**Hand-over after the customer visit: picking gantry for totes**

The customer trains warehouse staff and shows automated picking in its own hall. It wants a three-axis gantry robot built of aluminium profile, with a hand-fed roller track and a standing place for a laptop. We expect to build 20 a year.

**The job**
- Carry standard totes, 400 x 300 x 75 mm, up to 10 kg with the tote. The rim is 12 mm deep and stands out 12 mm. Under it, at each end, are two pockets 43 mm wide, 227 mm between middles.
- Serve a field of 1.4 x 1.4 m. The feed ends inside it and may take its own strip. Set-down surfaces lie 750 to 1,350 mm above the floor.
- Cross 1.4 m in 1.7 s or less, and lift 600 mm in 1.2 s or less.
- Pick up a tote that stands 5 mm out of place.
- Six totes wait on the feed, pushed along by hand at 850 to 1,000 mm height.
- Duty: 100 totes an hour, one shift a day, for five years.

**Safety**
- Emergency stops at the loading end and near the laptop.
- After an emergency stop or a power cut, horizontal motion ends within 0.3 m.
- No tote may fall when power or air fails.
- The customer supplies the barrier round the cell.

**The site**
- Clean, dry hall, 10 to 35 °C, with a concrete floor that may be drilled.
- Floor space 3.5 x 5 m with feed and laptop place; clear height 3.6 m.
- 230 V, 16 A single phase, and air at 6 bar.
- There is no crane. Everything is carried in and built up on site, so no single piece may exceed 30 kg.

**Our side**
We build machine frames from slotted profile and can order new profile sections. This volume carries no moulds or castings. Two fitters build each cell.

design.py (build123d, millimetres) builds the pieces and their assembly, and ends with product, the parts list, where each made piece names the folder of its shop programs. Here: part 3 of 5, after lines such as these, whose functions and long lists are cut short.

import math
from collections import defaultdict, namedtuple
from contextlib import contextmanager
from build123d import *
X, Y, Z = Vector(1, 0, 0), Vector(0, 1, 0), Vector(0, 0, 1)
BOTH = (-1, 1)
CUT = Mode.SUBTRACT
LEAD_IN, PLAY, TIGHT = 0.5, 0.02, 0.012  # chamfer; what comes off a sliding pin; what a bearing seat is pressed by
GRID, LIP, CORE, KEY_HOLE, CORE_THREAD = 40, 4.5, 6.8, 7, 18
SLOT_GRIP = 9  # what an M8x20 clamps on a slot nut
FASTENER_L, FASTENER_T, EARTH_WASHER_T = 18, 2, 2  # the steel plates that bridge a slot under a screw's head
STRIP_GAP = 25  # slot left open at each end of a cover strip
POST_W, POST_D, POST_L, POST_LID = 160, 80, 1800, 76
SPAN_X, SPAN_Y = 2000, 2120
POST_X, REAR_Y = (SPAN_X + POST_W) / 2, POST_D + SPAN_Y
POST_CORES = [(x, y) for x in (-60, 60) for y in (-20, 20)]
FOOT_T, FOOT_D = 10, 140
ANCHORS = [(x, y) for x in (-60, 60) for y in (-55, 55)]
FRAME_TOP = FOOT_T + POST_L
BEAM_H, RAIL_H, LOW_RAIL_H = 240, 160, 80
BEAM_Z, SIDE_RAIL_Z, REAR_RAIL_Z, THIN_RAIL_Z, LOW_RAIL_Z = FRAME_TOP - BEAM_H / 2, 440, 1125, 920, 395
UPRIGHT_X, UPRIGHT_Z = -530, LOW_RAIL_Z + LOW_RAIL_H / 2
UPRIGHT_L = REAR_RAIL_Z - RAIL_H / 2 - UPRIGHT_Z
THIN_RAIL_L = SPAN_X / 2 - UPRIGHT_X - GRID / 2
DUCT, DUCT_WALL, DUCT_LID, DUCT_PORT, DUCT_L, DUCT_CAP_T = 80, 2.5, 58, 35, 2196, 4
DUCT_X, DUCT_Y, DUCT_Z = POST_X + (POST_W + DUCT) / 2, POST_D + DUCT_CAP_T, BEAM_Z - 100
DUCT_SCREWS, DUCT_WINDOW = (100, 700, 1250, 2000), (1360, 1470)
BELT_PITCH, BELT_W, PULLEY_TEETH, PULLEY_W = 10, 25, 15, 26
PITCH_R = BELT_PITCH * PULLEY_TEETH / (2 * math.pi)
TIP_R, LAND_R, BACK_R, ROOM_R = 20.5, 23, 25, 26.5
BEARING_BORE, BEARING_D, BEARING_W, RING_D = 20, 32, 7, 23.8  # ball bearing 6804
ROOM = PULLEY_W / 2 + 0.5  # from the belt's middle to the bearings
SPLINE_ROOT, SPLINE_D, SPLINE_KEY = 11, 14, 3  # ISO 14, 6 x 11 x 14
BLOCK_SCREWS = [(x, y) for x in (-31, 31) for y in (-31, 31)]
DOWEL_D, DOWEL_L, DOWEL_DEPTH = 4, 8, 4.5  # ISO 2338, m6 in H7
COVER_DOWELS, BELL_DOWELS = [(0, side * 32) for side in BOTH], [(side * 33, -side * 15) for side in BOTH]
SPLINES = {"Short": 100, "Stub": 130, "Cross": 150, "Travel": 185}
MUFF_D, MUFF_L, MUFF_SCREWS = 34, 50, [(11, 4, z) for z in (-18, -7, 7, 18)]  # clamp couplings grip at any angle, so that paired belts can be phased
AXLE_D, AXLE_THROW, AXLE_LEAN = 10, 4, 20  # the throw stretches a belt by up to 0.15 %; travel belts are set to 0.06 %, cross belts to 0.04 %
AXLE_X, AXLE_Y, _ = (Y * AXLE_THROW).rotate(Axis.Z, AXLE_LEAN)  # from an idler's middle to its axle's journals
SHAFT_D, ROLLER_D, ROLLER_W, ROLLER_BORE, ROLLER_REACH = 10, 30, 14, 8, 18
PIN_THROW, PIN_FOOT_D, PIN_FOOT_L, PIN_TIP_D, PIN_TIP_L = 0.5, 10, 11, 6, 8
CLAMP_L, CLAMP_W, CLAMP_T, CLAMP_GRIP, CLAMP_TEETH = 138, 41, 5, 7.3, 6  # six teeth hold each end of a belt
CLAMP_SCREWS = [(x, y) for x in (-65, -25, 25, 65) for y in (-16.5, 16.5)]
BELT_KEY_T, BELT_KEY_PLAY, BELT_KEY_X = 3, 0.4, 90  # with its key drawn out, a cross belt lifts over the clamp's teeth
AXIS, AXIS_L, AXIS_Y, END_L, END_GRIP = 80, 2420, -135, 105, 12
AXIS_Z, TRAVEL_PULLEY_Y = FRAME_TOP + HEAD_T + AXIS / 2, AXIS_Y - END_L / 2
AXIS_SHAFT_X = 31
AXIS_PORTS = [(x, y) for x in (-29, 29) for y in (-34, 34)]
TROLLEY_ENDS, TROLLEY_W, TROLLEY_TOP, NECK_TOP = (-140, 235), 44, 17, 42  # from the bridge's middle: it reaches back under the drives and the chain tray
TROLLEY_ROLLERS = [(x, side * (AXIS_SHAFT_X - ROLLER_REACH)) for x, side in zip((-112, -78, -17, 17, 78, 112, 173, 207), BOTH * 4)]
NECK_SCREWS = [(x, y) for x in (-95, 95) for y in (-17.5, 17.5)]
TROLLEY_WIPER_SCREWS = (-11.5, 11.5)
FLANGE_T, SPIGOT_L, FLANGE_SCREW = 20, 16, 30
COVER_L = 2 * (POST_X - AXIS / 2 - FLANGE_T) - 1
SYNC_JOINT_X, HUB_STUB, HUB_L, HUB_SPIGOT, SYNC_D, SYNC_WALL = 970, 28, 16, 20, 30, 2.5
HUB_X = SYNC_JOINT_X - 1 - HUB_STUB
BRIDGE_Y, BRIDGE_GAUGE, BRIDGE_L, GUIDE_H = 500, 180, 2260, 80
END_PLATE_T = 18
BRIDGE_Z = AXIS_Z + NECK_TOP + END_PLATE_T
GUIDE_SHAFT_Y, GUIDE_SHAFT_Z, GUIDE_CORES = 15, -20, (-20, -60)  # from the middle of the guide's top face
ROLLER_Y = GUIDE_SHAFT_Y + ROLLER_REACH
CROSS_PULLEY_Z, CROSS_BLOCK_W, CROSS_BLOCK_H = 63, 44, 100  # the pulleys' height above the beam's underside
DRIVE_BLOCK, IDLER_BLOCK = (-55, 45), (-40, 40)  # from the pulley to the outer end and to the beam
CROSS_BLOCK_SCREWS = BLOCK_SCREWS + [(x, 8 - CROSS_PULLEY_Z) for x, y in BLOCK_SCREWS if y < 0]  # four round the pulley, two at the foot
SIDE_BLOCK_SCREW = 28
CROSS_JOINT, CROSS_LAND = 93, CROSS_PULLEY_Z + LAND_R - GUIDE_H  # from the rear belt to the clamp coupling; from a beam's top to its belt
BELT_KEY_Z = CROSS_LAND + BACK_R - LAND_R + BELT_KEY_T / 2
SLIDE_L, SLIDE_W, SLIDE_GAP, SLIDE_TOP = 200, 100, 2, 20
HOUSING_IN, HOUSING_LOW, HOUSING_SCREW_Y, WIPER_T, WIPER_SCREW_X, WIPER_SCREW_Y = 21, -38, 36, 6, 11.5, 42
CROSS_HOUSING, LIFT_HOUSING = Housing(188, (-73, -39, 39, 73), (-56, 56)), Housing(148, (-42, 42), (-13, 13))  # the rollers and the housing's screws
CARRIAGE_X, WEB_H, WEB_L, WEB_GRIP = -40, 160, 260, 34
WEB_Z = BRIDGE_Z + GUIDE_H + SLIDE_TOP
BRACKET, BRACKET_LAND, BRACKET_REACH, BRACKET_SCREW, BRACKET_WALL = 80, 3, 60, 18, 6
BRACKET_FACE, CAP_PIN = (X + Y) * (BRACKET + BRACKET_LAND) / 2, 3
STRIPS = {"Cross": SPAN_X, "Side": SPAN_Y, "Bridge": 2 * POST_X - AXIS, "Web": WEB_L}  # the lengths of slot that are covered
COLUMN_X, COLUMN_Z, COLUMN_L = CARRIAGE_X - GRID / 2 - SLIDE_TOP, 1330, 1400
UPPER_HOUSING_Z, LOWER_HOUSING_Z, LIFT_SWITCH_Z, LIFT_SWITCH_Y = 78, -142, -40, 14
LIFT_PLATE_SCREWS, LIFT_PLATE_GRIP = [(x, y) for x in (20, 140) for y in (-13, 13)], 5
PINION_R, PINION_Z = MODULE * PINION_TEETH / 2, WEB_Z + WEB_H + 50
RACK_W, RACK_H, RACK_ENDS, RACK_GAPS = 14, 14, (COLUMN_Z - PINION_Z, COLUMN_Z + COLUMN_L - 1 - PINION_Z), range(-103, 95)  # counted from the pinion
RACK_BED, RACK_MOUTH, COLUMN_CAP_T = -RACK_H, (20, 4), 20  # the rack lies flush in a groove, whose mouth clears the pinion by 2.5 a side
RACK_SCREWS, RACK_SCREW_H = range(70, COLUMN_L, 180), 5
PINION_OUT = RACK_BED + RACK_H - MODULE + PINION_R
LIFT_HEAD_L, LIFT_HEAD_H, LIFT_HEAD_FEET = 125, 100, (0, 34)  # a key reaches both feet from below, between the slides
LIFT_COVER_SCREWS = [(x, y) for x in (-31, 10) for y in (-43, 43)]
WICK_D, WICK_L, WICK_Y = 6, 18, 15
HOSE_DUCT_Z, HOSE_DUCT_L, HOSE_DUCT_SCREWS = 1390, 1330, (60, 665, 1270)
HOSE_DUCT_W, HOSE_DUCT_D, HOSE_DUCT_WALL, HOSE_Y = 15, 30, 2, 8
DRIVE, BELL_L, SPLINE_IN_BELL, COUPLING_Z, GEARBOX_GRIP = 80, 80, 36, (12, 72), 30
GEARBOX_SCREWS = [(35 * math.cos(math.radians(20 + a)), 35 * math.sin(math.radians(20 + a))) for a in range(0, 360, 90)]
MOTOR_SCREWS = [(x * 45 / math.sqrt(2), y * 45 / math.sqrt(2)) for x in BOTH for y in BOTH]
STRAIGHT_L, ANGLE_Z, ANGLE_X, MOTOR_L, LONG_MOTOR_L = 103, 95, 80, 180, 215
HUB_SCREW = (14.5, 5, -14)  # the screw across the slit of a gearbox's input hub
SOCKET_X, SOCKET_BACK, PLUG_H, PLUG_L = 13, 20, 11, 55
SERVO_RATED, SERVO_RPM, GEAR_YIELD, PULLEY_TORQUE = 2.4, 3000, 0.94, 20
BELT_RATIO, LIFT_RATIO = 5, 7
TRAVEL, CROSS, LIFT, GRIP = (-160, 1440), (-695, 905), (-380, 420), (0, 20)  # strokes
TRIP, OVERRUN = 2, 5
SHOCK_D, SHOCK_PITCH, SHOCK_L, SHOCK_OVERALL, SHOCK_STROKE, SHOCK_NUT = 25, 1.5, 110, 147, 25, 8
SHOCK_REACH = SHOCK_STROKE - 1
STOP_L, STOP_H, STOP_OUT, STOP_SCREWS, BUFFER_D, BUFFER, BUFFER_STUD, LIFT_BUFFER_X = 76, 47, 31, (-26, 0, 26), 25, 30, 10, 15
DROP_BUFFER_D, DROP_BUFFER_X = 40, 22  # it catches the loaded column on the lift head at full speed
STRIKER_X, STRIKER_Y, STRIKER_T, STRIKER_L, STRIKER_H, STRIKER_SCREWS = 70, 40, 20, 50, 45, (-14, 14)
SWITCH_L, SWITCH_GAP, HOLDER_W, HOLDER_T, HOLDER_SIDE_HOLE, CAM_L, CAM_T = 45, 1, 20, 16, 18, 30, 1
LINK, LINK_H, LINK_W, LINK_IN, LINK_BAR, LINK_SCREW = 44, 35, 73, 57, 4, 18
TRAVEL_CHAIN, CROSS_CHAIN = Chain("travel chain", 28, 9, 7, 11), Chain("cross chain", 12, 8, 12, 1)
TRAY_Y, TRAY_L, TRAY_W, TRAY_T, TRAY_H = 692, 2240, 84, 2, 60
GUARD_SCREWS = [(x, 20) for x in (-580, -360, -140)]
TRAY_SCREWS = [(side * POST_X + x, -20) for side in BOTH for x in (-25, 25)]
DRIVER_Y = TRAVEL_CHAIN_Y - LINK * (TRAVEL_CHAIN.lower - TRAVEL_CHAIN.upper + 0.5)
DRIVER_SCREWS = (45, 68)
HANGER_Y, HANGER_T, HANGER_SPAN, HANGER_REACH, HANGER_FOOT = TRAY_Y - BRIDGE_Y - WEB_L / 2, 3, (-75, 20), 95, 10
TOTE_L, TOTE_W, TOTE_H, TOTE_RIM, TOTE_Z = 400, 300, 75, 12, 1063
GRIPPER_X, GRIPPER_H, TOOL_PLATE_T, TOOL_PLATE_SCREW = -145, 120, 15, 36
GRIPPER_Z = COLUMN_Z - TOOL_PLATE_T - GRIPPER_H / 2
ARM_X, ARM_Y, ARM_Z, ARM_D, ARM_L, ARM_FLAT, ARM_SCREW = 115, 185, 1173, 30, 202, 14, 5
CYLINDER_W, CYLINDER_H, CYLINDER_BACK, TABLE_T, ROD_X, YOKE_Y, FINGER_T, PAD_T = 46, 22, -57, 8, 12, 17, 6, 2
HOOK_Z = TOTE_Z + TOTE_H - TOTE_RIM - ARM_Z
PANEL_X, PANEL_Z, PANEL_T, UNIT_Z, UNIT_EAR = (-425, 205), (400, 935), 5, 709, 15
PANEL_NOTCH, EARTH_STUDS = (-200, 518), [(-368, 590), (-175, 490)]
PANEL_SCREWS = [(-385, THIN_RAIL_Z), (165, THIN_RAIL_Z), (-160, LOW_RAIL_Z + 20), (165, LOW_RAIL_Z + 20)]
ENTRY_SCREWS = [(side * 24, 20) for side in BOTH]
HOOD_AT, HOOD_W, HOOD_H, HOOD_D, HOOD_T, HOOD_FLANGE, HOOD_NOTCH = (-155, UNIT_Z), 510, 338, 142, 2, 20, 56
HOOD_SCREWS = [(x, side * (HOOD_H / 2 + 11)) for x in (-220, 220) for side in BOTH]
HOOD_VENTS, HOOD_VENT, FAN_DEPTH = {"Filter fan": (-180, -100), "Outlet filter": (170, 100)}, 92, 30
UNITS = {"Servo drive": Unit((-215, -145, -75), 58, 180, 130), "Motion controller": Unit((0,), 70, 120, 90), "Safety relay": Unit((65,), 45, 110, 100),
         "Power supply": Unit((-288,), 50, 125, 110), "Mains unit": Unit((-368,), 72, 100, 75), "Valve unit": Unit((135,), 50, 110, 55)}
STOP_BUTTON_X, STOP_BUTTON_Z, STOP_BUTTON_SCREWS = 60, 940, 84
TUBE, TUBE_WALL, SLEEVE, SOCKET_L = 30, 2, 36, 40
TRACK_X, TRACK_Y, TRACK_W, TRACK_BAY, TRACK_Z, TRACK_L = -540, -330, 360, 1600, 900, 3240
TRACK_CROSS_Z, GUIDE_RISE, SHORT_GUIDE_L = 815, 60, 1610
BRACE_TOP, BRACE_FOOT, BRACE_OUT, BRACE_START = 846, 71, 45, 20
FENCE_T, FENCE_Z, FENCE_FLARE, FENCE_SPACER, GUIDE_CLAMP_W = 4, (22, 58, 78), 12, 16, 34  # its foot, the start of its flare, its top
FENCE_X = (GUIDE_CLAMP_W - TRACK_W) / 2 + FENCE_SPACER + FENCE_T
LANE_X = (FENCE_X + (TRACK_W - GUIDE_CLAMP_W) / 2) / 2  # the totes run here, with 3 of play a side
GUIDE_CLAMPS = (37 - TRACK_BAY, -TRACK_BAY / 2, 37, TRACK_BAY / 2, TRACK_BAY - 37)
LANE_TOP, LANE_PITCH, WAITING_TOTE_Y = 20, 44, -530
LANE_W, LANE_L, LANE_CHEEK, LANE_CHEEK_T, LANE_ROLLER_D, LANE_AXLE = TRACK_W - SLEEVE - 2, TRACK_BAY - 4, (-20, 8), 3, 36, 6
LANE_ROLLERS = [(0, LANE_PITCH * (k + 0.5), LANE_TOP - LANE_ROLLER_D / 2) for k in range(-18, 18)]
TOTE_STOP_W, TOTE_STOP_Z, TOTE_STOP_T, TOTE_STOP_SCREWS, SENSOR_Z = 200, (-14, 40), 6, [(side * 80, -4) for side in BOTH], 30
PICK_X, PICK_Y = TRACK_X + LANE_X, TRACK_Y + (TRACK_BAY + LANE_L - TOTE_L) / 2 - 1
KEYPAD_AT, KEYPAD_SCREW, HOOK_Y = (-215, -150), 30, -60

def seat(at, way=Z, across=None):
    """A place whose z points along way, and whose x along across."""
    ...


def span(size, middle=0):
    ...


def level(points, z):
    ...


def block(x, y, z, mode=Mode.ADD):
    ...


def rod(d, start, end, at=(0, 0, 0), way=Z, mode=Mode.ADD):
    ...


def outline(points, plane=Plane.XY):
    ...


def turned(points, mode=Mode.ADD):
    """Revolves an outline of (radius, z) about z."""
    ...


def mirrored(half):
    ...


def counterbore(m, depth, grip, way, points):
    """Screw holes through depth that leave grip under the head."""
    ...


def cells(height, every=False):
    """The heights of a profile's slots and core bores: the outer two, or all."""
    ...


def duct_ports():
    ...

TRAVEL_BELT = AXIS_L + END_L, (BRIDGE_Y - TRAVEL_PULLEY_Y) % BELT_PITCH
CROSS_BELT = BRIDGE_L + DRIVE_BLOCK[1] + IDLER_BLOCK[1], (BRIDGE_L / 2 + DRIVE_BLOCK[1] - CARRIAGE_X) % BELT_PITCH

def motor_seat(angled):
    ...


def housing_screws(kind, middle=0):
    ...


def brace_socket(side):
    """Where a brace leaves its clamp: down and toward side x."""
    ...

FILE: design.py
def make_keypad():
    with BuildPart() as piece:
        block(span(100), span(50), (-34, 0))
        chamfer(piece.edges().group_by(Axis.Z)[0], 3)
        extrude(outline([(-50, -9), (-102, -9), (-94, -34), (-50, -22)], Plane.XZ), amount=20, both=True)  # its release paddle
        counterbore(4, 34, 20, Z, [(side * KEYPAD_SCREW, 0, -34) for side in BOTH])
    return piece.part


def make_laptop():
    wide, deep, thick, lean = 338, 232, 20, 26
    with BuildPart() as piece:
        with BuildSketch():
            RectangleRounded(wide, deep, 12)
        extrude(amount=thick)
        with Locations((0, 35, 0)):
            with GridLocations(20, 20, 14, 5):
                block(span(16), span(16), (thick, thick + 1))
        block(span(90), (-100, -40), (thick - 1, thick), CUT)
        with Locations(Pos(0, deep / 2 - 12, thick - 4) * Rot(-lean, 0, 0)):
            block(span(wide - 2), (0, 8), (0, 215))
            block(span(wide - 30), (0, 1), (30, 197), CUT)
            rod(6, 0, 1, (0, 0, 206), Y, CUT)
            for side in BOTH:  # hinges
                rod(14, *span(36, side * 130), (0, 4, 9), X)
    return piece.part


# ---------------------------------------------------------------- standard parts

def make_screw(kind, m, length):
    key = {4: 3, 5: 4, 6: 5, 8: 6}[m] if kind == "Cap screw" else {4: 2, 5: 2.5, 8: 5}[m] if kind == "Set screw" else {4: 2.5, 5: 3, 8: 5}[m]
    shank = [(0, -length), (m / 2 - 0.5, -length), (m / 2, 0.5 - length)]
    if kind == "Cap screw":
        r = {4: 3.5, 5: 4.25, 6: 5, 8: 6.5}[m]
        head = [(m / 2, 0), (r, 0), (r, 0.9 * m), (r - 0.1 * m, m), (0, m)]
    elif kind == "Button screw":
        r = {4: 3.8, 5: 4.75, 8: 7}[m]
        head = [(m / 2, 0), (r, 0), (r, 0.12 * m), (0.78 * r, 0.36 * m), (0.43 * r, 0.55 * m), (0, 0.55 * m)]
    elif kind == "Sunk screw":
        head = [(m / 2, -0.62 * m), (1.12 * m, 0), (0, 0)]
    else:
        head = [(m / 2, 0), (0, 0)]
    with BuildPart() as piece:
        turned(shank + head)
        with BuildSketch(Plane.XY.offset(head[-1][1])):
            RegularPolygon(key / 2, 6, major_radius=False)
        extrude(amount=-0.4 * m, mode=CUT)
    return piece.part


def make_nut(m, flats, height):
    with BuildPart() as piece:
        with BuildSketch():
            RegularPolygon(flats / 2, 6, major_radius=False)
        extrude(amount=height)
        Hole(m / 2)
    return piece.part


def make_dowel():
    with BuildPart() as piece:
        rod(DOWEL_D, 0, DOWEL_L)
        chamfer(piece.edges().filter_by(GeomType.CIRCLE), 0.4)
    return piece.part


def make_slot_nut(m):
    """For slot 8: its shoulders lie at z = 0, the slot runs along x."""
    with BuildPart() as piece:
        extrude(outline(mirrored([(4.35, -6.4), (6.75, -4), (6.75, 0), (3.9, 0), (3.9, 1.2)]), Plane.YZ.offset(-8)), amount=22, dir=X)
        rod(2.5, -7.7, -6, (11.65, 0, 0))  # the sprung ball
        Hole(m / 2)
    return piece.part


def make_bearing_ring(bore, outside):
    with BuildPart() as piece:
        rod(outside, 0, BEARING_W)
        Hole(bore / 2)
    return piece.part


# ---------------------------------------------------------------- layout: every copy's place, body and step

PLACES, BODIES = defaultdict(list), defaultdict(list)
JOINS, JOINTS, LOOPS, COUPLES, DRIVES, CABLES = [], [], [], [], [], []
BENCHES, ON = [[]], ["frame"]  # the open lists of steps, and the body being built
PLUGS, SWITCHES, LINKS, PORTS = {}, defaultdict(list), {}, []
Profile = namedtuple("Profile", "place length nuts")
SCREW_STANDARD = {"Cap screw": "ISO4762", "Button screw": "ISO7380", "Sunk screw": "ISO10642", "Set screw": "ISO4026"}


def spot(place, at=(0, 0, 0)):
    return (place * Pos(Vector(at))).position


def heading(place, way=Z):
    return spot(place, way) - place.position


def listed(vector):
    return [round(v, 6) for v in Vector(vector)]


def copy(name, place, body=None):
    PLACES[name].append(place)
    BODIES[body or ON[-1]].append(f"{name}-{len(PLACES[name])}")
    return BODIES[body or ON[-1]][-1]


def step(names, way, travel):
    BENCHES[-1].append({"put": names, "from": listed(way), "travel": travel})


def put(name, place, way=Z, travel=120, body=None):
    """One copy, which comes in from way, in its own coordinates."""
    step([new := copy(name, place, body)], heading(place, way), travel)
    return new


def thread_in(name, place, body=None):
    BENCHES[-1].append({"put": [new := copy(name, place, body)], "in_place": "threaded"})
    return new


@contextmanager
def group(name, way, travel):
    BENCHES.append([])
    yield
    steps = BENCHES.pop()
    name = f"{name} ({next(s['put'][0] for s in steps if 'put' in s).lstrip('@')})"
    BENCHES[-1].append({"group": name, "steps": steps})
    step(["@" + name], way, travel)


@contextmanager
def on(body):
    ON.append(body)
    yield
    ON.pop()


def screws(kind, m, length, place, points, out=Z, travel=130):
    """On everything that moves or turns, screws are set with medium thread lock."""
    step([copy(f"{kind} M{m}x{length}", place * seat(at, out)) for at in points], heading(place, out), travel)


def profile(name, place, length, way=Z, travel=120):
    """A profile; the slot nuts that it will need are slid in from its ends at once."""
    put(name, place, way, travel)
    BENCHES[-1].append([])
    return Profile(place, length, BENCHES[-1][-1])


def slot_screws(host, kind, m, length, grip, place, points, out=Z, room=130):
    """Screws through grip into slot nuts under points on the host's face."""
    along = heading(host.place)
    for at in points:
        under = spot(place, Vector(at) - out * LIP)
        depth = (under - host.place.position).dot(along)
        way, travel = (-along, depth) if depth < host.length / 2 else (along, host.length - depth)
        host.nuts.append({"put": [copy(f"Slot nut M{m}", seat(under, heading(place, out), along))], "from": listed(way), "travel": round(travel) + 30})
    screws(kind, m, length, place, [Vector(at) + out * grip for at in points], out, room)


def cover_slot(strip, name, host, side, y):
    place = host.place * Pos(side * GRID / 2, y, (host.length - STRIPS[strip]) / 2 + STRIP_GAP) * Rot(0, 0, side * 90)
    JOINS.append([put(f"{strip} cover strip", place, -Y, 30), last(name), "snap"])


def strut(name, place, height, length, way, travel, strips=None, across=X):
    """A profile with a button screw and a steel plate at each outer core bore; these slide into its neighbours' slots, whose width lies along across."""
    with group("strut", way, travel):
        host = profile(name, place, length)
        for z, out in ((-LIP, -Z), (length + LIP, Z)):
            step([copy("Fastening plate", place * seat((0, y, z), out, across)) for y in cells(height)], heading(place, out), 30)
            screws("Button screw", 8, 20, place, [(0, y, z + out.Z * FASTENER_T) for y in cells(height)], out)
        for side, y in strips or ():
            cover_slot("Cross" if length == SPAN_X else "Side", name, host, side, y)
    return host


def snap_lid(name, place, host):
    JOINS.append([put(name, place, -Y, 40), host, "snap"])


def dowels(host, place, points, z, out=Z):
    """Two pins pressed into the host's face at z, which locate the next piece."""
    pins = [copy("Dowel", place * seat(Vector(at) - out * DOWEL_DEPTH, out)) for at in level(points, z)]
    step(pins, heading(place, out), 30)
    JOINS.extend([pin, host, "press"] for pin in pins)


def phase_belts():
    """With the belts tight and the bridge and carriage square, the clamp couplings are screwed shut."""
    for place in PLACES["Clamp coupling"]:
        with on("travel shaft" if abs(heading(place).X) > 0.5 else "cross shaft"):
            screws("Cap screw", 5, 16, place, MUFF_SCREWS, Y)
    snap_lid("Shaft cover lid", PLACES["Shaft cover"][0] * Pos(0, -DUCT / 2, 0), last("Shaft cover"))


def hinge(name, place):
    JOINTS.append({"name": name, "type": "hinge", "on": ON[-1], "moves": name, "at": listed(place.position), "axis": listed(heading(place))})


def slide(name, moves, at, axis, travel, **words):
    JOINTS.append({"name": name, "type": "slide", "on": ON[-1], "moves": moves, "at": listed(at), "axis": listed(axis), "range": list(travel), **words})


def last(name):
    return f"{name}-{len(PLACES[name])}"


def bearing_pair(place, inside, shaft, inner_body, outer_body):
    """Two 6804 bearings pressed on a shaft, from inside outward; gives the outer rings at -z and +z."""
    rings = []
    for side in BOTH:
        at = place * seat((0, 0, side * inside), Z * side)
        pair = [copy("Bearing inner ring", at, inner_body), copy("Bearing outer ring", at, outer_body)]
        step(pair, heading(at), 40)
        JOINS.append([pair[0], shaft, "press"])
        rings.append(pair[1])
    return rings


def driven_wheel(name, body, place, way):
    hinge(body, place)
    with group("wheel", heading(place, way), 80):
        bearing_pair(place, ROOM, put(name, place, body=body), body, None)


def idler_wheel(body, axle_place, place):
    hinge(body, place)
    with group("idler", heading(axle_place), 80):
        axle, wheel = put("Tension axle", axle_place * Rot(0, 0, AXLE_LEAN)), put("Idler pulley", place, body=body)
        JOINS.extend([ring, wheel, "press"] for ring in bearing_pair(place, PULLEY_W / 2 - BEARING_W, axle, None, body))


def lock_axle(place):
    screws("Set screw", 5, 8, place, [(AXLE_X - (AXLE_D - PLAY) / 2 - 8, AXLE_Y, z) for z in span(ROOM + CROSS_BLOCK_W / 2)], -X)


def in_mesh(place, centres, phase):
    """The drive pulley and the idler, turned so that their gaps take the belt's teeth, and the idler's block."""
    pulley, idler = (place * Pos(x, 0, 0) * Rot(0, 0, 90 - math.degrees((phase - x) % BELT_PITCH / PITCH_R)) for x in (0, centres))
    return pulley, idler, place * Pos(centres, 0, 0) * Rot(0, 180, 0)


def run_belt(name, place, axis, sense, idler):
    """It lies on both pulleys, and its ends are clamped to the slide."""
    shaft, strand = f"{axis} shaft", thread_in(name, place)
    COUPLES.append({"follows": shaft, "drive": axis, "ratio": sense * math.degrees(1 / PITCH_R), "between": [last("Drive pulley"), last("Belt clamp")], "belt": strand})
    COUPLES.append({"follows": idler, "drive": shaft, "between": [last("Idler pulley"), last("Drive pulley")], "belt": strand})


def fit_rollers(place, points, z, inward):
    for x, y in points:
        side = math.copysign(1, y)
        put("Guide roller", place * Pos(x, y, z), Y * side * inward, 50)
        put("Roller pin", place * Pos(x, y, z), -Z, 50)
        screws("Set screw", 4, 5, place, [(x + PIN_THROW, y + side * (PIN_FOOT_D / 2 + 4.99), z - (ROLLER_W + PIN_FOOT_L) / 2)], Y * side, 30)


def roller_units(name, kind, place, wiped):
    """A roller housing on each side of a guide, with wipers at the wiped ends, screwed under its plate."""
    for side in BOTH:
        at = place * Rot(0, 0, 90 - 90 * side)
        with group("roller unit", heading(at, -Z), 60):
            put(name, at)
            fit_rollers(at, [(x, ROLLER_Y) for x in kind.rollers], GUIDE_SHAFT_Z, -1)
            for end in (side * e for e in wiped):
                cap = at * seat((end * kind.length / 2, 0, GUIDE_SHAFT_Z), X * end, -Z * end)
                JOINS.append([put("Wiper felt", cap), put("Wiper cap", cap), "glue"])
                screws("Sunk screw", 4, 12, cap, [(WIPER_SCREW_X, WIPER_SCREW_Y, WIPER_T)])
    screws("Cap screw", 6, 20, place, level(housing_screws(kind), SLIDE_GAP + 10))


def end_stop(host, touch, out, offset, toward):
    """A bracket whose shock absorber stands beyond the point touch, where the travel ends."""
    place = seat(Vector(touch) - toward * (OVERRUN + SHOCK_REACH + STOP_L / 2), out, offset.cross(out))
    face = seat(spot(place, (0, STOP_OUT, STOP_OUT)) + toward * STOP_L / 2, toward)
    with group("end stop", out, 100):
        put("Stop bracket", place)
        step([copy("Shock absorber", face), copy("Shock plunger", face)], toward, SHOCK_OVERALL)
        put("Shock nut", face * Pos(0, 0, -STOP_L - SHOCK_NUT), -Z)
    slot_screws(host, "Cap screw", 8, 20, SLOT_GRIP, place, [(x, 0, 0) for x in STOP_SCREWS])


def set_switch(axis, place, nut):
    """The switch is screwed to its gap and locked; the nut begins that far behind its face."""
    SWITCHES[axis].append(place)
    put("Limit switch", place, -Z)
    put("Lock nut", place * Pos(0, 0, -nut), Z if nut < SWITCH_L / 4 else -Z)


def end_switch(axis, host, cam, out, looks, toward):
    """A switch beside the way of the cam, whose middle is at the point cam where the travel ends."""
    at, offset = Vector(cam) - toward * (CAM_L / 2 + TRIP), -Z if looks is out else -toward
    if looks is out:
        face = at + offset * STOP_OUT + out * (reach := (BRIDGE_GAUGE - GRID - SLIDE_W) / 2 - CAM_T - SWITCH_GAP)
        nut = reach + 4
    else:
        face = at + out * HOLDER_T / 2 + looks * (reach := NECK_TOP - GRID / 2 - CAM_T - SWITCH_GAP)
        at, nut = at - offset * HOLDER_SIDE_HOLE, reach - HOLDER_W / 2
    with group("switch", out + offset * 2 if looks is out else out, 100):
        put("Switch holder", place := seat(at, out, offset.cross(out)))
        set_switch(axis, seat(face, looks), nut)
    slot_screws(host, "Button screw", 8, 20, SLOT_GRIP, place, [(0, 0, 0)])


def drive_line(axis, place, spin, housing, gearbox, servo, spline, roll, plugs):
    """Gearbox, coupling, spline shaft, housing and servo; place is the housing's front, spin the same as the shaft stands."""
    shaft, rotor = f"{axis} shaft", f"{axis} rotor"
    face = place * Pos(0, 0, BELL_L)
    hub = face * motor_seat(GEARBOXES[gearbox][0])
    motor = hub * Rot(0, 0, roll)
    parts = [copy(gearbox, face), copy(gearbox + " output", spin * Pos(0, 0, BELL_L), shaft), copy(gearbox + " input", hub, rotor)]
    step(parts, Z, 100)
    with on(shaft):
        put("Coupling", spin, -Z)
        put(spline, spin * Pos(0, 0, SPLINE_IN_BELL) * Rot(180, 0, 0))
        screws("Set screw", 5, 8, spin, [(SPLINE_D / 2 + 7.98, 0, 24), (20.5, 0, 57)], X)
    put(*housing, -Z, 330)
    screws("Cap screw", 6, 40, face, level(GEARBOX_SCREWS, -GEARBOX_GRIP), -Z, 170)
    pair = [copy(servo, motor), copy(servo + " rotor", motor, rotor)]
    step(pair, heading(motor), 60)
    JOINS.append([parts[2], pair[1], "clamp"])
    screws("Cap screw", 5, 20, motor, level(MOTOR_SCREWS, 10), Z, 260)
    with on(rotor):
        screws("Cap screw", 5, 16, hub, [HUB_SCREW], Y)
    PLUGS[axis] = [motor * seat((side * SOCKET_X, DRIVE / 2, SERVOS[servo][0] - SOCKET_BACK), Y, Z * plugs) for side in BOTH]
    for plug in PLUGS[axis]:
        put("Servo plug", plug)
    hinge(rotor, motor)
    ratio = GEARBOXES[gearbox][1]
    COUPLES.append({"follows": rotor, "drive": shaft, "ratio": ratio, "between": [parts[2], parts[1]], "unit": True})
    radius = PINION_R if axis == "lift" else PITCH_R
    # The drive's current limit holds the peak to what the coupling bears.
    DRIVES.append({"joint": axis, "by": pair, "rated": round(SERVO_RATED * ratio * GEAR_YIELD * 1000 / radius), "peak": round(PULLEY_TORQUE * 1000 / radius),
                   "speed": round(SERVO_RPM / 60 / ratio * 2 * math.pi * radius), "brake": True})


GEARBOXES = {"Travel gearbox": (True, BELT_RATIO), "Cross gearbox": (False, BELT_RATIO), "Lift gearbox": (True, LIFT_RATIO)}
# Every axis has a brake. The cross axis moves half the travel's mass and has half its brake: without power, both stop from full speed in 0.2 m.
SERVOS = {"Servo": (MOTOR_L, 1.5, 2900), "Brake servo": (LONG_MOTOR_L, 3, 3400)}


def bends(chain, moved=0):
    """The angle at each link's hinge, with the moving end that far from where it is drawn."""
    first = chain.lower - moved / (2 * LINK)
    return [180 / chain.bend * max(0, min(1, k + 1 - first, first + chain.bend - k)) for k in range(chain.lower + chain.bend - 1 + chain.upper)]


def lay_chain(chain, place, moving, walls):
    angles, body = bends(chain), ON[-1]
    LINKS[chain] = []
    for k, angle in enumerate(angles):
        place, end = place * Rot(0, -angle, 0), k == len(angles) - 1
        pin = {"at": listed(place.position), "axis": listed(heading(place, -Y))}
        if end:
            LOOPS.append({"between": [body, body := moving], **pin})
        elif k >= chain.resting:
            back = -3 if k > chain.resting else 0
            JOINTS.append({"type": "hinge", "on": body, "moves": (body := f"{chain.name} {k}"), "name": body, **pin, "range": [back - angle, back + 31 - angle], "limp": True})
        link = thread_in("Chain end" if end or not k else "Chain link", place, body)  # the links come snapped together
        if end or not k:
            with on(body):
                for side in BOTH if walls[end] else ():
                    put("Nut", place * seat((LINK / 2, side * LINK_SCREW, -LINK_H / 2 - walls[end]), -Z, X), -X if end else Z, 30)
                screws("Button screw", 5, 12, place, [(LINK / 2, side * LINK_SCREW, LINK_BAR - LINK_H / 2) for side in BOTH], Z, 60)
                put("Cable clamp", place * Pos(LINK / 2, 0, 0) * Rot(0, 0, 180 * (chain is CROSS_CHAIN)), Z, 50)
        elif k < chain.resting:
            JOINS.append([link, before, "linked"])
        LINKS[chain].append((body, place))
        place, before = place * Pos(LINK, 0, 0), link


def cable_bow(host, place):
    put("Cable bow", place)
    slot_screws(host, "Button screw", 5, 12, 3, place, [(0, 0, 0)])

def lay_frame():
    posts = [("Front post", Pos(x * POST_X, POST_D / 2, 0)) for x in BOTH] + [("Rear post", Pos(x * POST_X, REAR_Y + POST_D / 2, 0) * Rot(0, 0, 180)) for x in BOTH]
    for name, place in posts:
        with group("post", Z, 100):
            host = profile(name, place * Pos(0, 0, FOOT_T), POST_L)
            put("Foot plate", place, -Z)
            screws("Sunk screw", 8, 25, place, level(POST_CORES, 0), -Z)
        snap_lid("Post lid", place * Pos(0, -POST_D / 2, FOOT_T), last(name))
        step([copy("Floor anchor", place * Pos(at)) for at in level(ANCHORS, FOOT_T)], Z, 40)
        if place is posts[1][1]:
            button = seat((POST_X + STOP_BUTTON_X, 0, STOP_BUTTON_Z), -Y, X)  # outside the cell, facing the desk
            put("Stop button", button)
            slot_screws(host, "Button screw", 5, 12, 3, button, [(0, y, 0) for y in span(STOP_BUTTON_SCREWS)])
        if name == "Rear post":
            side = math.copysign(1, place.position.X)
            cable_bow(host, seat((side * (POST_X - 60), REAR_Y + POST_D, REAR_RAIL_Z + 95), Y, Z * side))
    across = lambda y, z, x=-SPAN_X / 2: seat((x, y, z), X, Y)
    facing = lambda height, sides: [(side, y) for side in sides for y in cells(height)]
    rear = REAR_Y + GRID / 2
    with group("rear rails", Z, POST_L):
        low = strut("Low rail", across(rear, LOW_RAIL_Z), LOW_RAIL_H, SPAN_X, Z, 100, facing(LOW_RAIL_H, [-1]))
        strut("Upright", Pos(UPRIGHT_X, rear, UPRIGHT_Z), GRID, UPRIGHT_L, -X, 600, across=Y)
        thin = strut("Thin rail", across(rear, THIN_RAIL_Z, UPRIGHT_X + GRID / 2), GRID, THIN_RAIL_L, Z, 200)
        wide = strut("Rear rail", across(rear, REAR_RAIL_Z), RAIL_H, SPAN_X, X, 600, facing(RAIL_H, [-1]))
    for y in (POST_D - GRID / 2, rear):
        strut("Cross beam", across(y, BEAM_Z), BEAM_H, SPAN_X, Z, 300, facing(BEAM_H, [-1]))
    for side in BOTH:
        along = lambda z: seat((side * (POST_X + 60), POST_D, z), Y, -X)
        strut("Side rail", along(SIDE_RAIL_Z), RAIL_H, SPAN_Y, Z, POST_L, facing(RAIL_H, [-1]))
        host = strut("Side beam", along(BEAM_Z), BEAM_H, SPAN_Y, Z, 300, facing(BEAM_H, [-1])[side > 0:])
    for _, place in posts:
        head = Pos(place.position + Z * FRAME_TOP) * Rot(0, 0, 180 * (place.position.X < 0))
        put("Head plate", head)
        screws("Cap screw", 8, 20, head, level(POST_CORES, 8))
    duct = seat((DUCT_X, DUCT_Y, DUCT_Z), Y, -Z)
    put("Cable duct", duct, -Y)
    slot_screws(host, "Button screw", 5, 12, DUCT_WALL, duct, [(0, DUCT / 2, z) for z in DUCT_SCREWS], -Y)
    JOINS.append([put("Duct grommet", Pos(DUCT_X, DUCT_Y + sum(DUCT_WINDOW) / 2, DUCT_Z + DUCT / 2)), last("Cable duct"), "snap"])
    for x in (-900, -520, -140, 140, 520, 900):
        cable_bow(wide, seat((x, REAR_Y + GRID, REAR_RAIL_Z + cells(RAIL_H)[1]), Y, X))
    put("Panel", PANEL, -Z)
    for stud in (seat((*EARTH_STUDS[0], 0), -Z, Y), Pos(*EARTH_STUDS[1], PANEL_T)):
        put("Earth lug", lug := PANEL * stud)
        screws("Button screw", 5, 8, lug, [(0, 0, 1)])
    put("Earth washer", stud := seat((EARTH_STUDS[1][0] + 20, rear, UPRIGHT_Z), Z, X))
    put("Earth lug", stud * Pos(0, 0, EARTH_WASHER_T))
    slot_screws(low, "Button screw", 5, 12, EARTH_WASHER_T + 1, stud, [(0, 0, 0)])
    for x, z in PANEL_SCREWS:
        slot_screws(thin if z == THIN_RAIL_Z else low, "Button screw", 5, 16, PANEL_T, PANEL, [(x, z, PANEL_T)], -Z)
    for name, unit in UNITS.items():
        for x in unit.places:
            put(name, place := PANEL * seat((x, UNIT_Z, 0), -Z, X))
            screws("Button screw", 5, 8, place, [(0, y, 3) for y in span(unit.h + 2 * UNIT_EAR)], Z, 160)
    put("Cable entry", entry := PANEL * seat((0, HOOD_AT[1] + HOOD_H / 2, 0), Y, X), Y)
    screws("Button screw", 5, 8, entry, [(x, 3, z) for x, z in ENTRY_SCREWS], Y)
    put("Hood", hood := PANEL * Pos(*HOOD_AT, -HOOD_D), -Z, 200)
    screws("Button screw", 5, 8, hood, level(HOOD_SCREWS, HOOD_D - HOOD_T), -Z, 200)
    JOINS.extend([put(name, hood * seat((*at, 0), -Z, X)), last("Hood"), "snap"] for name, at in HOOD_VENTS.items())


def shut_duct(duct):
    snap_lid("Duct lid", duct * Pos(0, -DUCT / 2, 0), last("Cable duct"))
    for name, z, out in (("Duct cap", 0, -Z), ("Duct outlet", DUCT_L, Z)):
        put(name, cap := duct * seat((0, 0, z), out, X))
        screws("Button screw", 4, 12, cap, level(duct_ports(), DUCT_CAP_T))


PANEL = seat((0, REAR_Y + GRID + PANEL_T, 0), -Y, X)


def lay_travel_axis(side):
    """One axis with its trolley, end blocks and belt; the left one has the drive."""
    front = seat((side * POST_X, TRAVEL_PULLEY_Y, AXIS_Z), X, Y)
    pulley, idler, rear = in_mesh(front, *TRAVEL_BELT)
    flip, idler_body = Rot(180, 0, 0), f"{'left' if side < 0 else 'right'} idler"
    host = profile("Axis housing", seat((side * POST_X, AXIS_Y, AXIS_Z), Y, -X), AXIS_L)
    for x in BOTH:
        JOINS.append([put("Travel guide shaft", host.place * Pos(x * AXIS_SHAFT_X, 0, 0), Z, AXIS_L + 20), last("Axis housing"), "crimp"])
    trolley = seat((side * POST_X, BRIDGE_Y, AXIS_Z), Z, Y)
    with on("bridge"):
        with group("trolley", -Y, 900):
            put("Trolley", trolley)
            fit_rollers(trolley, TROLLEY_ROLLERS, 0, 1)
            for end, face in zip(BOTH, TROLLEY_ENDS):
                cap = trolley * seat((face, 0, 0), X * end, Z)
                JOINS.append([put("Trolley felt", cap), put("Trolley wiper", cap), "glue"])
                screws("Sunk screw", 4, 12, cap, [(x, 0, WIPER_T) for x in TROLLEY_WIPER_SCREWS])
        with group("neck", Z, 60):
            put("Trolley neck", trolley)
            put("Belt clamp", trolley * Pos(0, 0, LAND_R), -Z)
            screws("Cap screw", 4, 12, trolley, level(CLAMP_SCREWS, LAND_R + CLAMP_GRIP))
        with group("bridge foot", Z, 120):
            put("Bridge plate", plate := Pos(side * POST_X, BRIDGE_Y, AXIS_Z + NECK_TOP))
            put("Striker", striker := plate * Pos(-side * STRIKER_X, STRIKER_Y, 0), -Z)
            screws("Cap screw", 8, 30, striker, [(0, y, END_PLATE_T) for y in STRIKER_SCREWS])
            if side > 0:
                JOINS.append([put("Switch cam", plate * seat((-(AXIS + HOLDER_T) / 2, STRIKER_Y, 0), -Z, Y)), last("Bridge plate"), "glue"])
        screws("Sunk screw", 5, 50, trolley, level(NECK_SCREWS, NECK_TOP + END_PLATE_T))
    ports = [(END_L / 2 - END_GRIP, y, z) for z, y in AXIS_PORTS]
    with group("idler block", Y, 100):
        dowels(put("Tapped idler shell", rear * flip), rear, COVER_DOWELS, 0)
        idler_wheel(idler_body, rear, idler)
        put("Idler shell", rear)
        lock_axle(rear)
    screws("Cap screw", 5, 25, rear, ports, -X)
    screws("Cap screw", 5, 30, rear, level(BLOCK_SCREWS, 20))
    with group("drive block", -Y, 100):
        first = put("Drive shell" if side < 0 else "Tapped drive shell", front * flip)
        dowels(first, front, COVER_DOWELS, 0)
        driven_wheel("Drive pulley", "travel shaft", pulley, Z)
        put("Drive shell", front)
    screws("Cap screw", 5, 25, front, ports, -X)
    run_belt("Travel belt", front, "travel", -1, idler_body)
    if side < 0:
        outward = flip * Pos(0, 0, AXIS / 2)
        dowels(first, front * outward, BELL_DOWELS, 0)
        with group("drive", -X, 200):
            drive_line("travel", front * outward, pulley * outward, ("Coupling housing", front * outward), "Travel gearbox", "Brake servo", "Travel spline shaft", 180, 1)
        screws("Cap screw", 5, 70, front, level(BLOCK_SCREWS, 20))
    else:
        screws("Cap screw", 5, 30, front, level(BLOCK_SCREWS, 20))
        JOINS.append([put("Hub cap", front * Pos(0, 0, AXIS / 2)), last("Drive shell"), "press"])
    flange = seat((side * (POST_X - AXIS / 2), TRAVEL_PULLEY_Y, AXIS_Z), -X * side, -Z)
    put("Cover flange", flange)
    screws("Cap screw", 5, 20, flange, [(0, y * FLANGE_SCREW, 10) for y in BOTH])
    return host, pulley, flange


def lay_travel():
    slide("travel", "bridge", (0, BRIDGE_Y, AXIS_Z), Y, TRAVEL)
    with group("travel axes", Z, 200):
        left, pulley, left_flange = lay_travel_axis(-1)
        middle = pulley * Pos(0, 0, POST_X)
        muff = lambda side: put("Clamp coupling", seat((side * SYNC_JOINT_X, TRAVEL_PULLEY_Y, AXIS_Z), X, Y))
        with on("travel shaft"):
            near = muff(-1)
            with group("synchronising shaft", X, 100):
                tube = put("Synchronising tube", middle * Pos(0, 0, HUB_L - HUB_X))
                hubs = [put("Shaft hub", middle * seat((0, 0, side * HUB_X), -Z * side, X), -Z) for side in BOTH]
            far, stub = muff(1), put("Stub spline shaft", middle * Pos(0, 0, SYNC_JOINT_X + 1))
        JOINS.extend([hub, tube, "weld"] for hub in hubs)
        JOINS.extend([*pair, "clamp"] for pair in ((near, last("Travel spline shaft")), (near, hubs[0]), (far, hubs[1]), (far, stub)))
        put("Shaft cover", seat((-COVER_L / 2, TRAVEL_PULLEY_Y, AXIS_Z), X, -Y), Z, COVER_L + 150)
        with group("right axis", X, 150):
            right, _, right_flange = lay_travel_axis(1)
        for flange in (left_flange, right_flange):
            screws("Button screw", 4, 10, flange, [(DUCT / 2, 0, FLANGE_T + SPIGOT_L / 2)], X)
    for side, host in zip(BOTH, (left, right)):
        slot_screws(host, "Button screw", 8, 20, SLOT_GRIP, Pos(side * (POST_X + AXIS / 2), POST_D / 2, AXIS_Z - GRID / 2), [(0, y + post, 0) for y in cells(POST_D) for post in (0, REAR_Y)], X * side, 100)
    for toward, end in zip((Y, -Y), TRAVEL):
        y = BRIDGE_Y + STRIKER_Y + end
        end_switch("travel", right, (POST_X - AXIS / 2, y, AXIS_Z + GRID / 2), -X, Z, toward)
        for side, host in zip(BOTH, (left, right)):
            end_stop(host, (side * (POST_X - AXIS / 2), y - toward.Y * STRIKER_L / 2, AXIS_Z - GRID / 2), -X * side, Z, toward)


def lay_cross_axis(side):
    """One bridge beam with its slide, end blocks and belt; the rear one has the drive."""
    y, idler_body = BRIDGE_Y + side * BRIDGE_GAUGE / 2, f"{'front' if side < 0 else 'rear'} idler"
    right = seat((BRIDGE_L / 2 + DRIVE_BLOCK[1], y, BRIDGE_Z + CROSS_PULLEY_Z), Y, -X)
    pulley, idler, left = in_mesh(right, *CROSS_BELT)
    host = profile("Bridge beam", seat((-BRIDGE_L / 2, y, BRIDGE_Z + GUIDE_H), X, Y), BRIDGE_L)
    for x in BOTH:
        JOINS.append([put("Cross guide shaft", host.place * Pos(x * GUIDE_SHAFT_Y, GUIDE_SHAFT_Z, 0), Z, BRIDGE_L + 20), last("Bridge beam"), "crimp"])
    plate = Pos(CARRIAGE_X, y, BRIDGE_Z + GUIDE_H) * Rot(0, 0, 90 + 90 * side)
    with on("carriage"), group("slide", -X, 1250):
        put("Slide plate", plate)
        put("Belt clamp", plate * Pos(0, 0, CROSS_LAND), -Z)
        screws("Cap screw", 4, 12, plate, level(CLAMP_SCREWS, CROSS_LAND + CLAMP_GRIP))
        roller_units("Cross roller housing", CROSS_HOUSING, plate, BOTH)
    for name, place, ends, face in (("Cross idler block", left, IDLER_BLOCK, 1), ("Cross drive block" if side < 0 else "Cross motor block", right, DRIVE_BLOCK, -1)):
        dowels(body := put(name, place, -X), place, COVER_DOWELS, face * ROOM, Z * face)
        screws("Cap screw", 8, 20, place, [(ends[1] - 7, GUIDE_H + core - CROSS_PULLEY_Z, 0) for core in GUIDE_CORES], -X)
    idler_wheel(idler_body, left, idler)
    driven_wheel("Drive pulley", "cross shaft", pulley, -Z)
    run_belt("Cross belt", right, "cross", 1, idler_body)
    with on("carriage"):
        put("Belt key", plate * Pos(0, 0, BELT_KEY_Z - BELT_KEY_T / 2), X, SLIDE_L + 20)
        screws("Set screw", 4, 5, plate, [(x * BELT_KEY_X, -(BELT_W + 0.8) / 2 - 5, BELT_KEY_Z) for x in BOTH], -Y, 50)
    put("Cross idler cover", left)
    screws("Cap screw", 5, 16, left, level(CROSS_BLOCK_SCREWS, ROOM + 3))
    lock_axle(left)
    put("Cross drive cover" if side < 0 else "Cross motor cover", right, -Z)
    screws("Cap screw", 5, 16, right, level(CROSS_BLOCK_SCREWS[4 * (side > 0):], -ROOM - 3), -Z)
    if side > 0:
        outward = Pos(0, 0, CROSS_BLOCK_W / 2)
        dowels(body, right * outward, BELL_DOWELS, 0)
        with group("drive", Y, 300):
            drive_line("cross", right * outward, pulley * outward, ("Coupling housing", right * outward), "Cross gearbox", "Servo", "Cross spline shaft", 180, -1)
        screws("Cap screw", 5, 50, right, level(BLOCK_SCREWS, -ROOM - 3), -Z)
        with on("cross shaft"):
            muff = put("Clamp coupling", right * Pos(0, 0, -CROSS_JOINT), -Z)
            stub = put("Short spline shaft", pulley * Pos(0, 0, -CROSS_JOINT - 3 - SPLINES["Short"]), -Z)
        JOINS.extend([muff, shaft, "clamp"] for shaft in (last("Cross spline shaft"), stub))
    feet = [Pos(x * POST_X, y + side * GRID / 2, BRIDGE_Z) * Rot(0, 0, 90 + 90 * side) for x in BOTH]
    for foot in feet:
        put("Side block", foot, -Y)
        slot_screws(host, "Cap screw", 8, 20, SLOT_GRIP, foot, [(0, 0, GRID / 2)], -Y)
    cover_slot("Bridge", "Bridge beam", host, side, GUIDE_CORES[1])
    if side > 0:
        for toward, end, touch in zip((X, -X), CROSS, (HOUSING_LOW, SLIDE_TOP)):
            slot = Vector(COLUMN_X + end, y - GRID / 2, BRIDGE_Z + GRID / 2)
            end_switch("cross", host, slot + X * GUIDE_SHAFT_Z, front := -Y, front, toward)
            end_stop(host, slot + X * touch, front, -Z, toward)
    return feet


def lay_bridge():
    slide("cross", "carriage", (CARRIAGE_X, BRIDGE_Y, BRIDGE_Z + GUIDE_H + GUIDE_SHAFT_Z), X, CROSS)
    driver = Pos(POST_X, DRIVER_Y, BRIDGE_Z)
    put("Chain driver", driver)
    screws("Cap screw", 5, 16, driver, [(x, 0, 6) for x in DRIVER_SCREWS])
    for side, way in ((1, Z), (-1, -Y)):  # the front beam's pulley goes onto the rear one's spline shaft
        with group("bridge beam", way, 120):
            feet = lay_cross_axis(side)
        for foot in feet:
            screws("Cap screw", 6, 40, foot, [(x * SIDE_BLOCK_SCREW, -10, 28) for x in BOTH])
    tray = Pos(0, TRAY_Y, BRIDGE_Z)
    with group("tray", Z, 200):
        put("Chain tray", tray)
        put("Chain guard", guard := tray * seat((0, -TRAY_W / 2, 0), -Y, X))
        screws("Button screw", 5, 10, guard, level(GUARD_SCREWS, -TRAY_T), -Z, 50)
        step([copy("Nut", guard * Pos(at)) for at in level(GUARD_SCREWS, TRAY_T)], -Y, 30)
    screws("Button screw", 5, 12, tray, level(TRAY_SCREWS, TRAY_T))


LIFT_GUIDE = seat((COLUMN_X, BRIDGE_Y, WEB_Z), X, Z)
LIFT_HEAD = seat((COLUMN_X + PINION_OUT, BRIDGE_Y, PINION_Z), Y, -X)
GRIP_VALVE = seat((GRIPPER_X - GRID / 2, BRIDGE_Y, GRIPPER_Z), -X, -Y)


def lay_carriage():
    web = profile("Carriage web", seat((CARRIAGE_X, BRIDGE_Y - WEB_L / 2, WEB_Z + WEB_H / 2), Y, -X), WEB_L, Y)
    for y in span(BRIDGE_GAUGE, BRIDGE_Y):
        for side in BOTH:
            place = seat((CARRIAGE_X + side * GRID / 2, y, WEB_Z), -Y * side, X * side)
            bracket = put("Bracket", place, Y)
            screws("Button screw", 8, 20, place, [(BRACKET_REACH, SLOT_GRIP, z * BRACKET_SCREW) for z in BOTH], Y)
            slot_screws(web, "Button screw", 8, 20, SLOT_GRIP, place, [(0, BRACKET_REACH, z * BRACKET_SCREW) for z in BOTH], X)
            JOINS.append([put("Bracket cap", place * seat(BRACKET_FACE, X + Y, X - Y)), bracket, "press"])
    with group("lift guide", -X, 200):
        put("Lift plate", LIFT_GUIDE)
        roller_units("Lift roller housing", LIFT_HOUSING, LIFT_GUIDE * Pos(UPPER_HOUSING_Z, 0, 0), [1])
        roller_units("Lift roller housing", LIFT_HOUSING, LIFT_GUIDE * Pos(LOWER_HOUSING_Z, 0, 0), [-1])
        for side in BOTH:
            set_switch("lift", LIFT_GUIDE * seat((LIFT_SWITCH_Z, side * LIFT_SWITCH_Y, SLIDE_GAP), -Z), SLIDE_TOP - SLIDE_GAP + 4)
        cam = seat((COLUMN_X + GUIDE_SHAFT_Z, BRIDGE_Y + SLIDE_W / 2, BRIDGE_Z + GRID / 2 - STOP_OUT), Y, X)
        housing = max(enumerate(PLACES["Lift roller housing"], 1), key=lambda item: heading(item[1], Y).Y - item[1].position.Z)[0]
        JOINS.append([put("Switch cam", cam), f"Lift roller housing-{housing}", "glue"])
    slot_screws(web, "Button screw", 8, 16, LIFT_PLATE_GRIP, LIFT_GUIDE, level(LIFT_PLATE_SCREWS, SLIDE_TOP), -Z)
    JOINS.append([put("Web cap", web.place * Rot(0, 180, 0)), last("Carriage web"), "press"])
    for y in cells(WEB_H, every=True)[2:]:
        cover_slot("Web", "Carriage web", web, -1, y)
    hanger = Pos(CARRIAGE_X, BRIDGE_Y + WEB_L / 2, WEB_Z)
    put("Chain hanger", hanger, X, 200)
    screws("Button screw", 8, 16, hanger, [(0, HANGER_T, WEB_H / 2 + z) for z in cells(WEB_H)], Y)
    slide("lift", "column", (COLUMN_X + GUIDE_SHAFT_Z, BRIDGE_Y, WEB_Z), Z, LIFT)
    with on("column"):
        lay_column()
    with group("drive", X, 400):
        front = LIFT_HEAD * Pos(0, 0, LIFT_HEAD_L - BELL_L)
        drive_line("lift", front, front, ("Lift head", LIFT_HEAD), "Lift gearbox", "Brake servo", "Short spline shaft", 0, -1)
        driven_wheel("Pinion", "lift shaft", LIFT_HEAD, -Z)
        dowels(last("Lift head"), LIFT_HEAD, COVER_DOWELS, -ROOM, -Z)
        put("Lift cover", LIFT_HEAD, -Z)
        screws("Cap screw", 5, 16, LIFT_HEAD, level(LIFT_COVER_SCREWS, -ROOM - 3), -Z)
        JOINS.extend([put("Oil wick", LIFT_HEAD * seat((WICK_L + 1.5 - DRIVE / 2, side * WICK_Y, 0), -X)), last("Lift head"), "press"] for side in BOTH)
    screws("Cap screw", 6, 45, Pos(CARRIAGE_X, BRIDGE_Y, WEB_Z + WEB_H - WEB_GRIP), [(0, y, 0) for y in LIFT_HEAD_FEET], -Z, 320)
    COUPLES.append({"follows": "lift shaft", "drive": "lift", "ratio": math.degrees(1 / PINION_R), "between": [last("Pinion"), last("Rack")]})


def lay_column():
    column = seat((COLUMN_X, BRIDGE_Y, COLUMN_Z), Z, -Y)
    with group("column", -Z, 1000):  # it is raised from below, and propped until the lift drive is on
        host = profile("Column", column, COLUMN_L)
        for side, z in zip(BOTH, LIFT):
            JOINS.append([put("Lift guide shaft", column * Pos(side * GUIDE_SHAFT_Y, GUIDE_SHAFT_Z, 0), Z, COLUMN_L + 20), last("Column"), "crimp"])
            JOINS.append([put("Switch cam", LIFT_GUIDE * Pos(LIFT_SWITCH_Z - z - side * (CAM_L / 2 + TRIP), side * LIFT_SWITCH_Y, 0)), last("Column"), "glue"])
        put("Rack", LIFT_GUIDE * Pos(PINION_Z - WEB_Z, 0, RACK_BED))
        screws("Cap screw", 4, 12, column, [(-RACK_W / 2 - 6, RACK_BED + RACK_SCREW_H, z) for z in RACK_SCREWS], -X)
        put("Hose duct", duct := Pos(COLUMN_X - GUIDE_H - HOSE_DUCT_W / 2, BRIDGE_Y, HOSE_DUCT_Z), -X)
        slot_screws(host, "Button screw", 5, 12, HOSE_DUCT_WALL, duct, [(HOSE_DUCT_W / 2, 0, z) for z in HOSE_DUCT_SCREWS], -X)
        JOINS.extend([put("Hose bush", duct * end), last("Hose duct"), "press"] for end in (Rot(180, 0, 0), Pos(0, 0, HOSE_DUCT_L)))
    put("Column cap", column * Pos(0, 0, COLUMN_L))  # too wide to pass the rollers
    screws("Cap screw", 8, 35, column, [(0, y, COLUMN_L + COLUMN_CAP_T) for y in GUIDE_CORES])
    put("Drop buffer", column * seat((0, DROP_BUFFER_X, COLUMN_L), -Z))
    put("Tool plate", plate := Pos(COLUMN_X, BRIDGE_Y, COLUMN_Z), -Z)
    screws("Cap screw", 8, 20, plate, [(x, 0, -6) for x in GUIDE_CORES], -Z)
    screws("Cap screw", 5, 16, plate, [(RACK_BED + RACK_H / 2, 0, -8)], -Z)
    put("Buffer", plate * Pos(LIFT_BUFFER_X, 0, 0))
    with group("gripper", -Z, 100):
        spine = lay_gripper()
    slot_screws(spine, "Cap screw", 8, 20, SLOT_GRIP, Pos(GRIPPER_X, BRIDGE_Y, COLUMN_Z - TOOL_PLATE_T), [(0, side * TOOL_PLATE_SCREW, 0) for side in BOTH])


def lay_gripper():
    spine = strut("Gripper spine", seat((GRIPPER_X, BRIDGE_Y - ARM_Y + GRID / 2, GRIPPER_Z), Y, -X), GRIPPER_H, 2 * ARM_Y - GRID, Z, 100, across=Y)
    put("Grip valve", GRIP_VALVE)
    slot_screws(spine, "Button screw", 5, 12, 3, GRIP_VALVE, [(0, y, 0) for y in cells(GRIPPER_H)])
    for end in BOTH:
        yoke = Pos(GRIPPER_X, BRIDGE_Y + end * ARM_Y, 0) * Rot(0, 0, 90 - 90 * end)
        host = profile("Gripper yoke", yoke * seat((ARM_FLAT - ARM_X, 0, GRIPPER_Z), X, Y), 2 * (ARM_X - ARM_FLAT), Z, 200)
        put("Air manifold", manifold := yoke * Pos(0, 0, GRIPPER_Z + GRIPPER_H / 2))
        slot_screws(host, "Button screw", 5, 25, 14, manifold, [(0, 0, 0)])
        for side in BOTH:
            corner, finger = yoke * Pos(side * ARM_X, 0, ARM_Z), f"finger {len(PORTS) + 1}"
            put("Gripper arm", arm := corner * Rot(0, 0, 90 - 90 * side), X)
            screws("Cap screw", 8, 35, arm, [(20 - ARM_FLAT, 0, GRIPPER_Z - ARM_Z + z) for z in cells(GRIPPER_H)], X)
            step(pair := [copy("Grip cylinder", corner), copy("Grip piston", corner, finger)], -Z, 60)
            screws("Cap screw", 4, 25, corner, [(0, y * ARM_SCREW, -16) for y in BOTH], -Z)
            slide(finger, finger, spot(corner, (0, 0, -CYLINDER_H / 2)), Y * end, GRIP)
            # Air shuts each finger with 102 N, two against the 80 N of a full tote in the hardest stop, and opens it with 136 N. Shut, it latches until air opens it.
            DRIVES.append({"joint": finger, "by": pair, "rated": 100, "peak": 100, "speed": 50, "brake": True})
            PORTS.append((manifold, corner, side))
    return spine


def lay_tote():
    """The tote stands under the gripper while the fingers are set to its rim."""
    put("Tote", place := Pos(GRIPPER_X, BRIDGE_Y, TOTE_Z), -Z, body="tote")
    slide("tote", "tote", place.position, -Z, (0, 200), loose=True, after={f"finger {k + 1}": GRIP[1] for k in range(len(PORTS))})
    for k, (_, corner, _) in enumerate(PORTS, 1):
        with on(f"finger {k}"):
            with group("finger", heading(corner, Y), 60):
                JOINS.append([put("Finger", corner), put("Finger pad", corner * seat((0, YOKE_Y, HOOK_Z + TOTE_RIM / 2), -Y, X)), "glue"])
            screws("Button screw", 4, 12, corner, [(x * ROD_X, YOKE_Y + FINGER_T, -CYLINDER_H / 2) for x in BOTH], Y)


def thread_rail(name, side, z, length, clamps):
    place = seat((TRACK_X + side * TRACK_W / 2, TRACK_Y + TRACK_L / 2, z), -Y)
    rail = put(name, place, Z, TRACK_L + 50)
    JOINS.extend([clamp, rail, "clamp"] for clamp in clamps)
    JOINS.extend([put("Tube cap", place * end), rail, "press"] for end in (Rot(180, 0, 0), Pos(0, 0, length)))


def lay_track_side(side):
    """One side frame; gives the clamps that take the rungs, and those that take the guide."""
    base, rungs, rail_clamps = Pos(TRACK_X + side * TRACK_W / 2, TRACK_Y, 0), [], defaultdict(list)
    grip = lambda clamp, tube: JOINS.append([clamp, tube, "clamp"])
    crown = base * seat((0, 0, BRACE_TOP), Z, Y)
    collars = {0: put("Double brace clamp", crown)}
    for end in BOTH:
        socket = crown * brace_socket(end)
        brace = put("Track brace", socket * Pos(0, 0, BRACE_START))
        collars[end] = copy("Brace clamp", base * seat((0, end * TRACK_BAY, BRACE_FOOT), -Z, -Y * end))
        step([collars[end]], heading(socket), 80)
        grip(collars[0], brace)
        grip(collars[end], brace)
    for bay, collar in collars.items():
        y = bay * TRACK_BAY
        leg = put("Track leg", base * Pos(0, y, SLEEVE), Z, TRACK_Z)
        grip(collar, leg)
        grip(clamp := put("Tee clamp", place := base * seat((0, y, TRACK_CROSS_Z), -X * side, Z), X if bay else -X, TRACK_Z), leg)
        rungs.append((clamp, place))
        for z, way in ((SLEEVE / 2, Z), (TRACK_Z, -Z)):
            grip(clamp := put("Tee clamp", base * seat((0, y, z), way, Y), -Z), leg)
            rail_clamps[z].append(clamp)
        rail_clamps[SLEEVE / 2].append(clamp := put("Tee clamp", place := base * seat((0, y - (bay or 1) * (SLEEVE + 2), SLEEVE / 2), -X * side, Y)))
        rungs.append((clamp, place))
    guides = [put("Guide clamp", base * seat((0, y, TRACK_Z), Z, Y)) for y in (*GUIDE_CLAMPS, GUIDE_CLAMPS[0] + STOP_BUTTON_SCREWS) if side < 0 or y > 0]
    rail_clamps[TRACK_Z] += guides
    for z, clamps in rail_clamps.items():
        thread_rail("Track rail", side, z, TRACK_L, clamps)
    return rungs, guides


def lay_lane(end):
    """A roller lane with a plate across its outer end. The robot picks against the rear one, where a sensor reports the tote."""
    place = Pos(TRACK_X, TRACK_Y + end * TRACK_BAY / 2, TRACK_Z)
    step([lane := copy("Roller lane", place), *[copy("Lane roller", place * Pos(at)) for at in LANE_ROLLERS]], Z, 120)
    put("Tote stop", stop := place * seat((LANE_X, end * LANE_L / 2, 0), Y * end, -X * end))
    screws("Sunk screw", 5, 12, stop, level(TOTE_STOP_SCREWS, TOTE_STOP_T))
    if end > 0:
        put("Tote sensor", stop * seat((0, SENSOR_Z, 0.5), -Z), -Z)
        put("Lock nut", stop * Pos(0, SENSOR_Z, TOTE_STOP_T))
    return lane


def lay_track():
    with group("track", -Y, 1700):
        rungs, (clamps, left) = [], lay_track_side(-1)
        for clamp, place in clamps:
            rungs.append(put("Track rung", place * Pos(0, 0, SLEEVE / 2)))
            JOINS.append([clamp, rungs[-1], "clamp"])
        with group("right side", X, 100):
            clamps, right = lay_track_side(1)
            JOINS.extend([clamp, rung, "clamp"] for (clamp, _), rung in zip(clamps, rungs))
        rails = [f"Track rail-{k}" for k, place in enumerate(PLACES["Track rail"], 1) if abs(place.position.Z - TRACK_Z) < 1]
        for end in BOTH:
            lane = lay_lane(end)
            JOINS.extend([lane, rail, "rests"] for rail in rails)
        thread_rail("Track rail", -1, TRACK_Z + GUIDE_RISE, TRACK_L, left)
        thread_rail("Track guide", 1, TRACK_Z + GUIDE_RISE, SHORT_GUIDE_L, right)
        fence = seat((TRACK_X + FENCE_X, TRACK_Y, TRACK_Z), -Y, X)
        step([copy("Fence spacer", fence * seat((-FENCE_T, GUIDE_RISE / 2, -y), -X)) for y in GUIDE_CLAMPS], X, 30)
        put("Track fence", fence, X, 30)
        screws("Sunk screw", 5, 30, fence, [(0, GUIDE_RISE / 2, -y) for y in GUIDE_CLAMPS], X)
        button = seat((TRACK_X - (TRACK_W + GUIDE_CLAMP_W) / 2, TRACK_Y + GUIDE_CLAMPS[0] + STOP_BUTTON_SCREWS / 2, TRACK_Z + GUIDE_RISE / 2), -X, Z)
        put("Stop button", button)  # at the loading end
        screws("Button screw", 5, 12, button, [(0, y, 3) for y in span(STOP_BUTTON_SCREWS)])
    tote = put("Tote", Pos(PICK_X, WAITING_TOTE_Y, TRACK_Z + LANE_TOP))
    JOINS.extend([tote, f"Lane roller-{k}", "rests"] for k, place in enumerate(PLACES["Lane roller"], 1) if abs(place.position.Y - WAITING_TOTE_Y) < TOTE_L / 2 - 8)
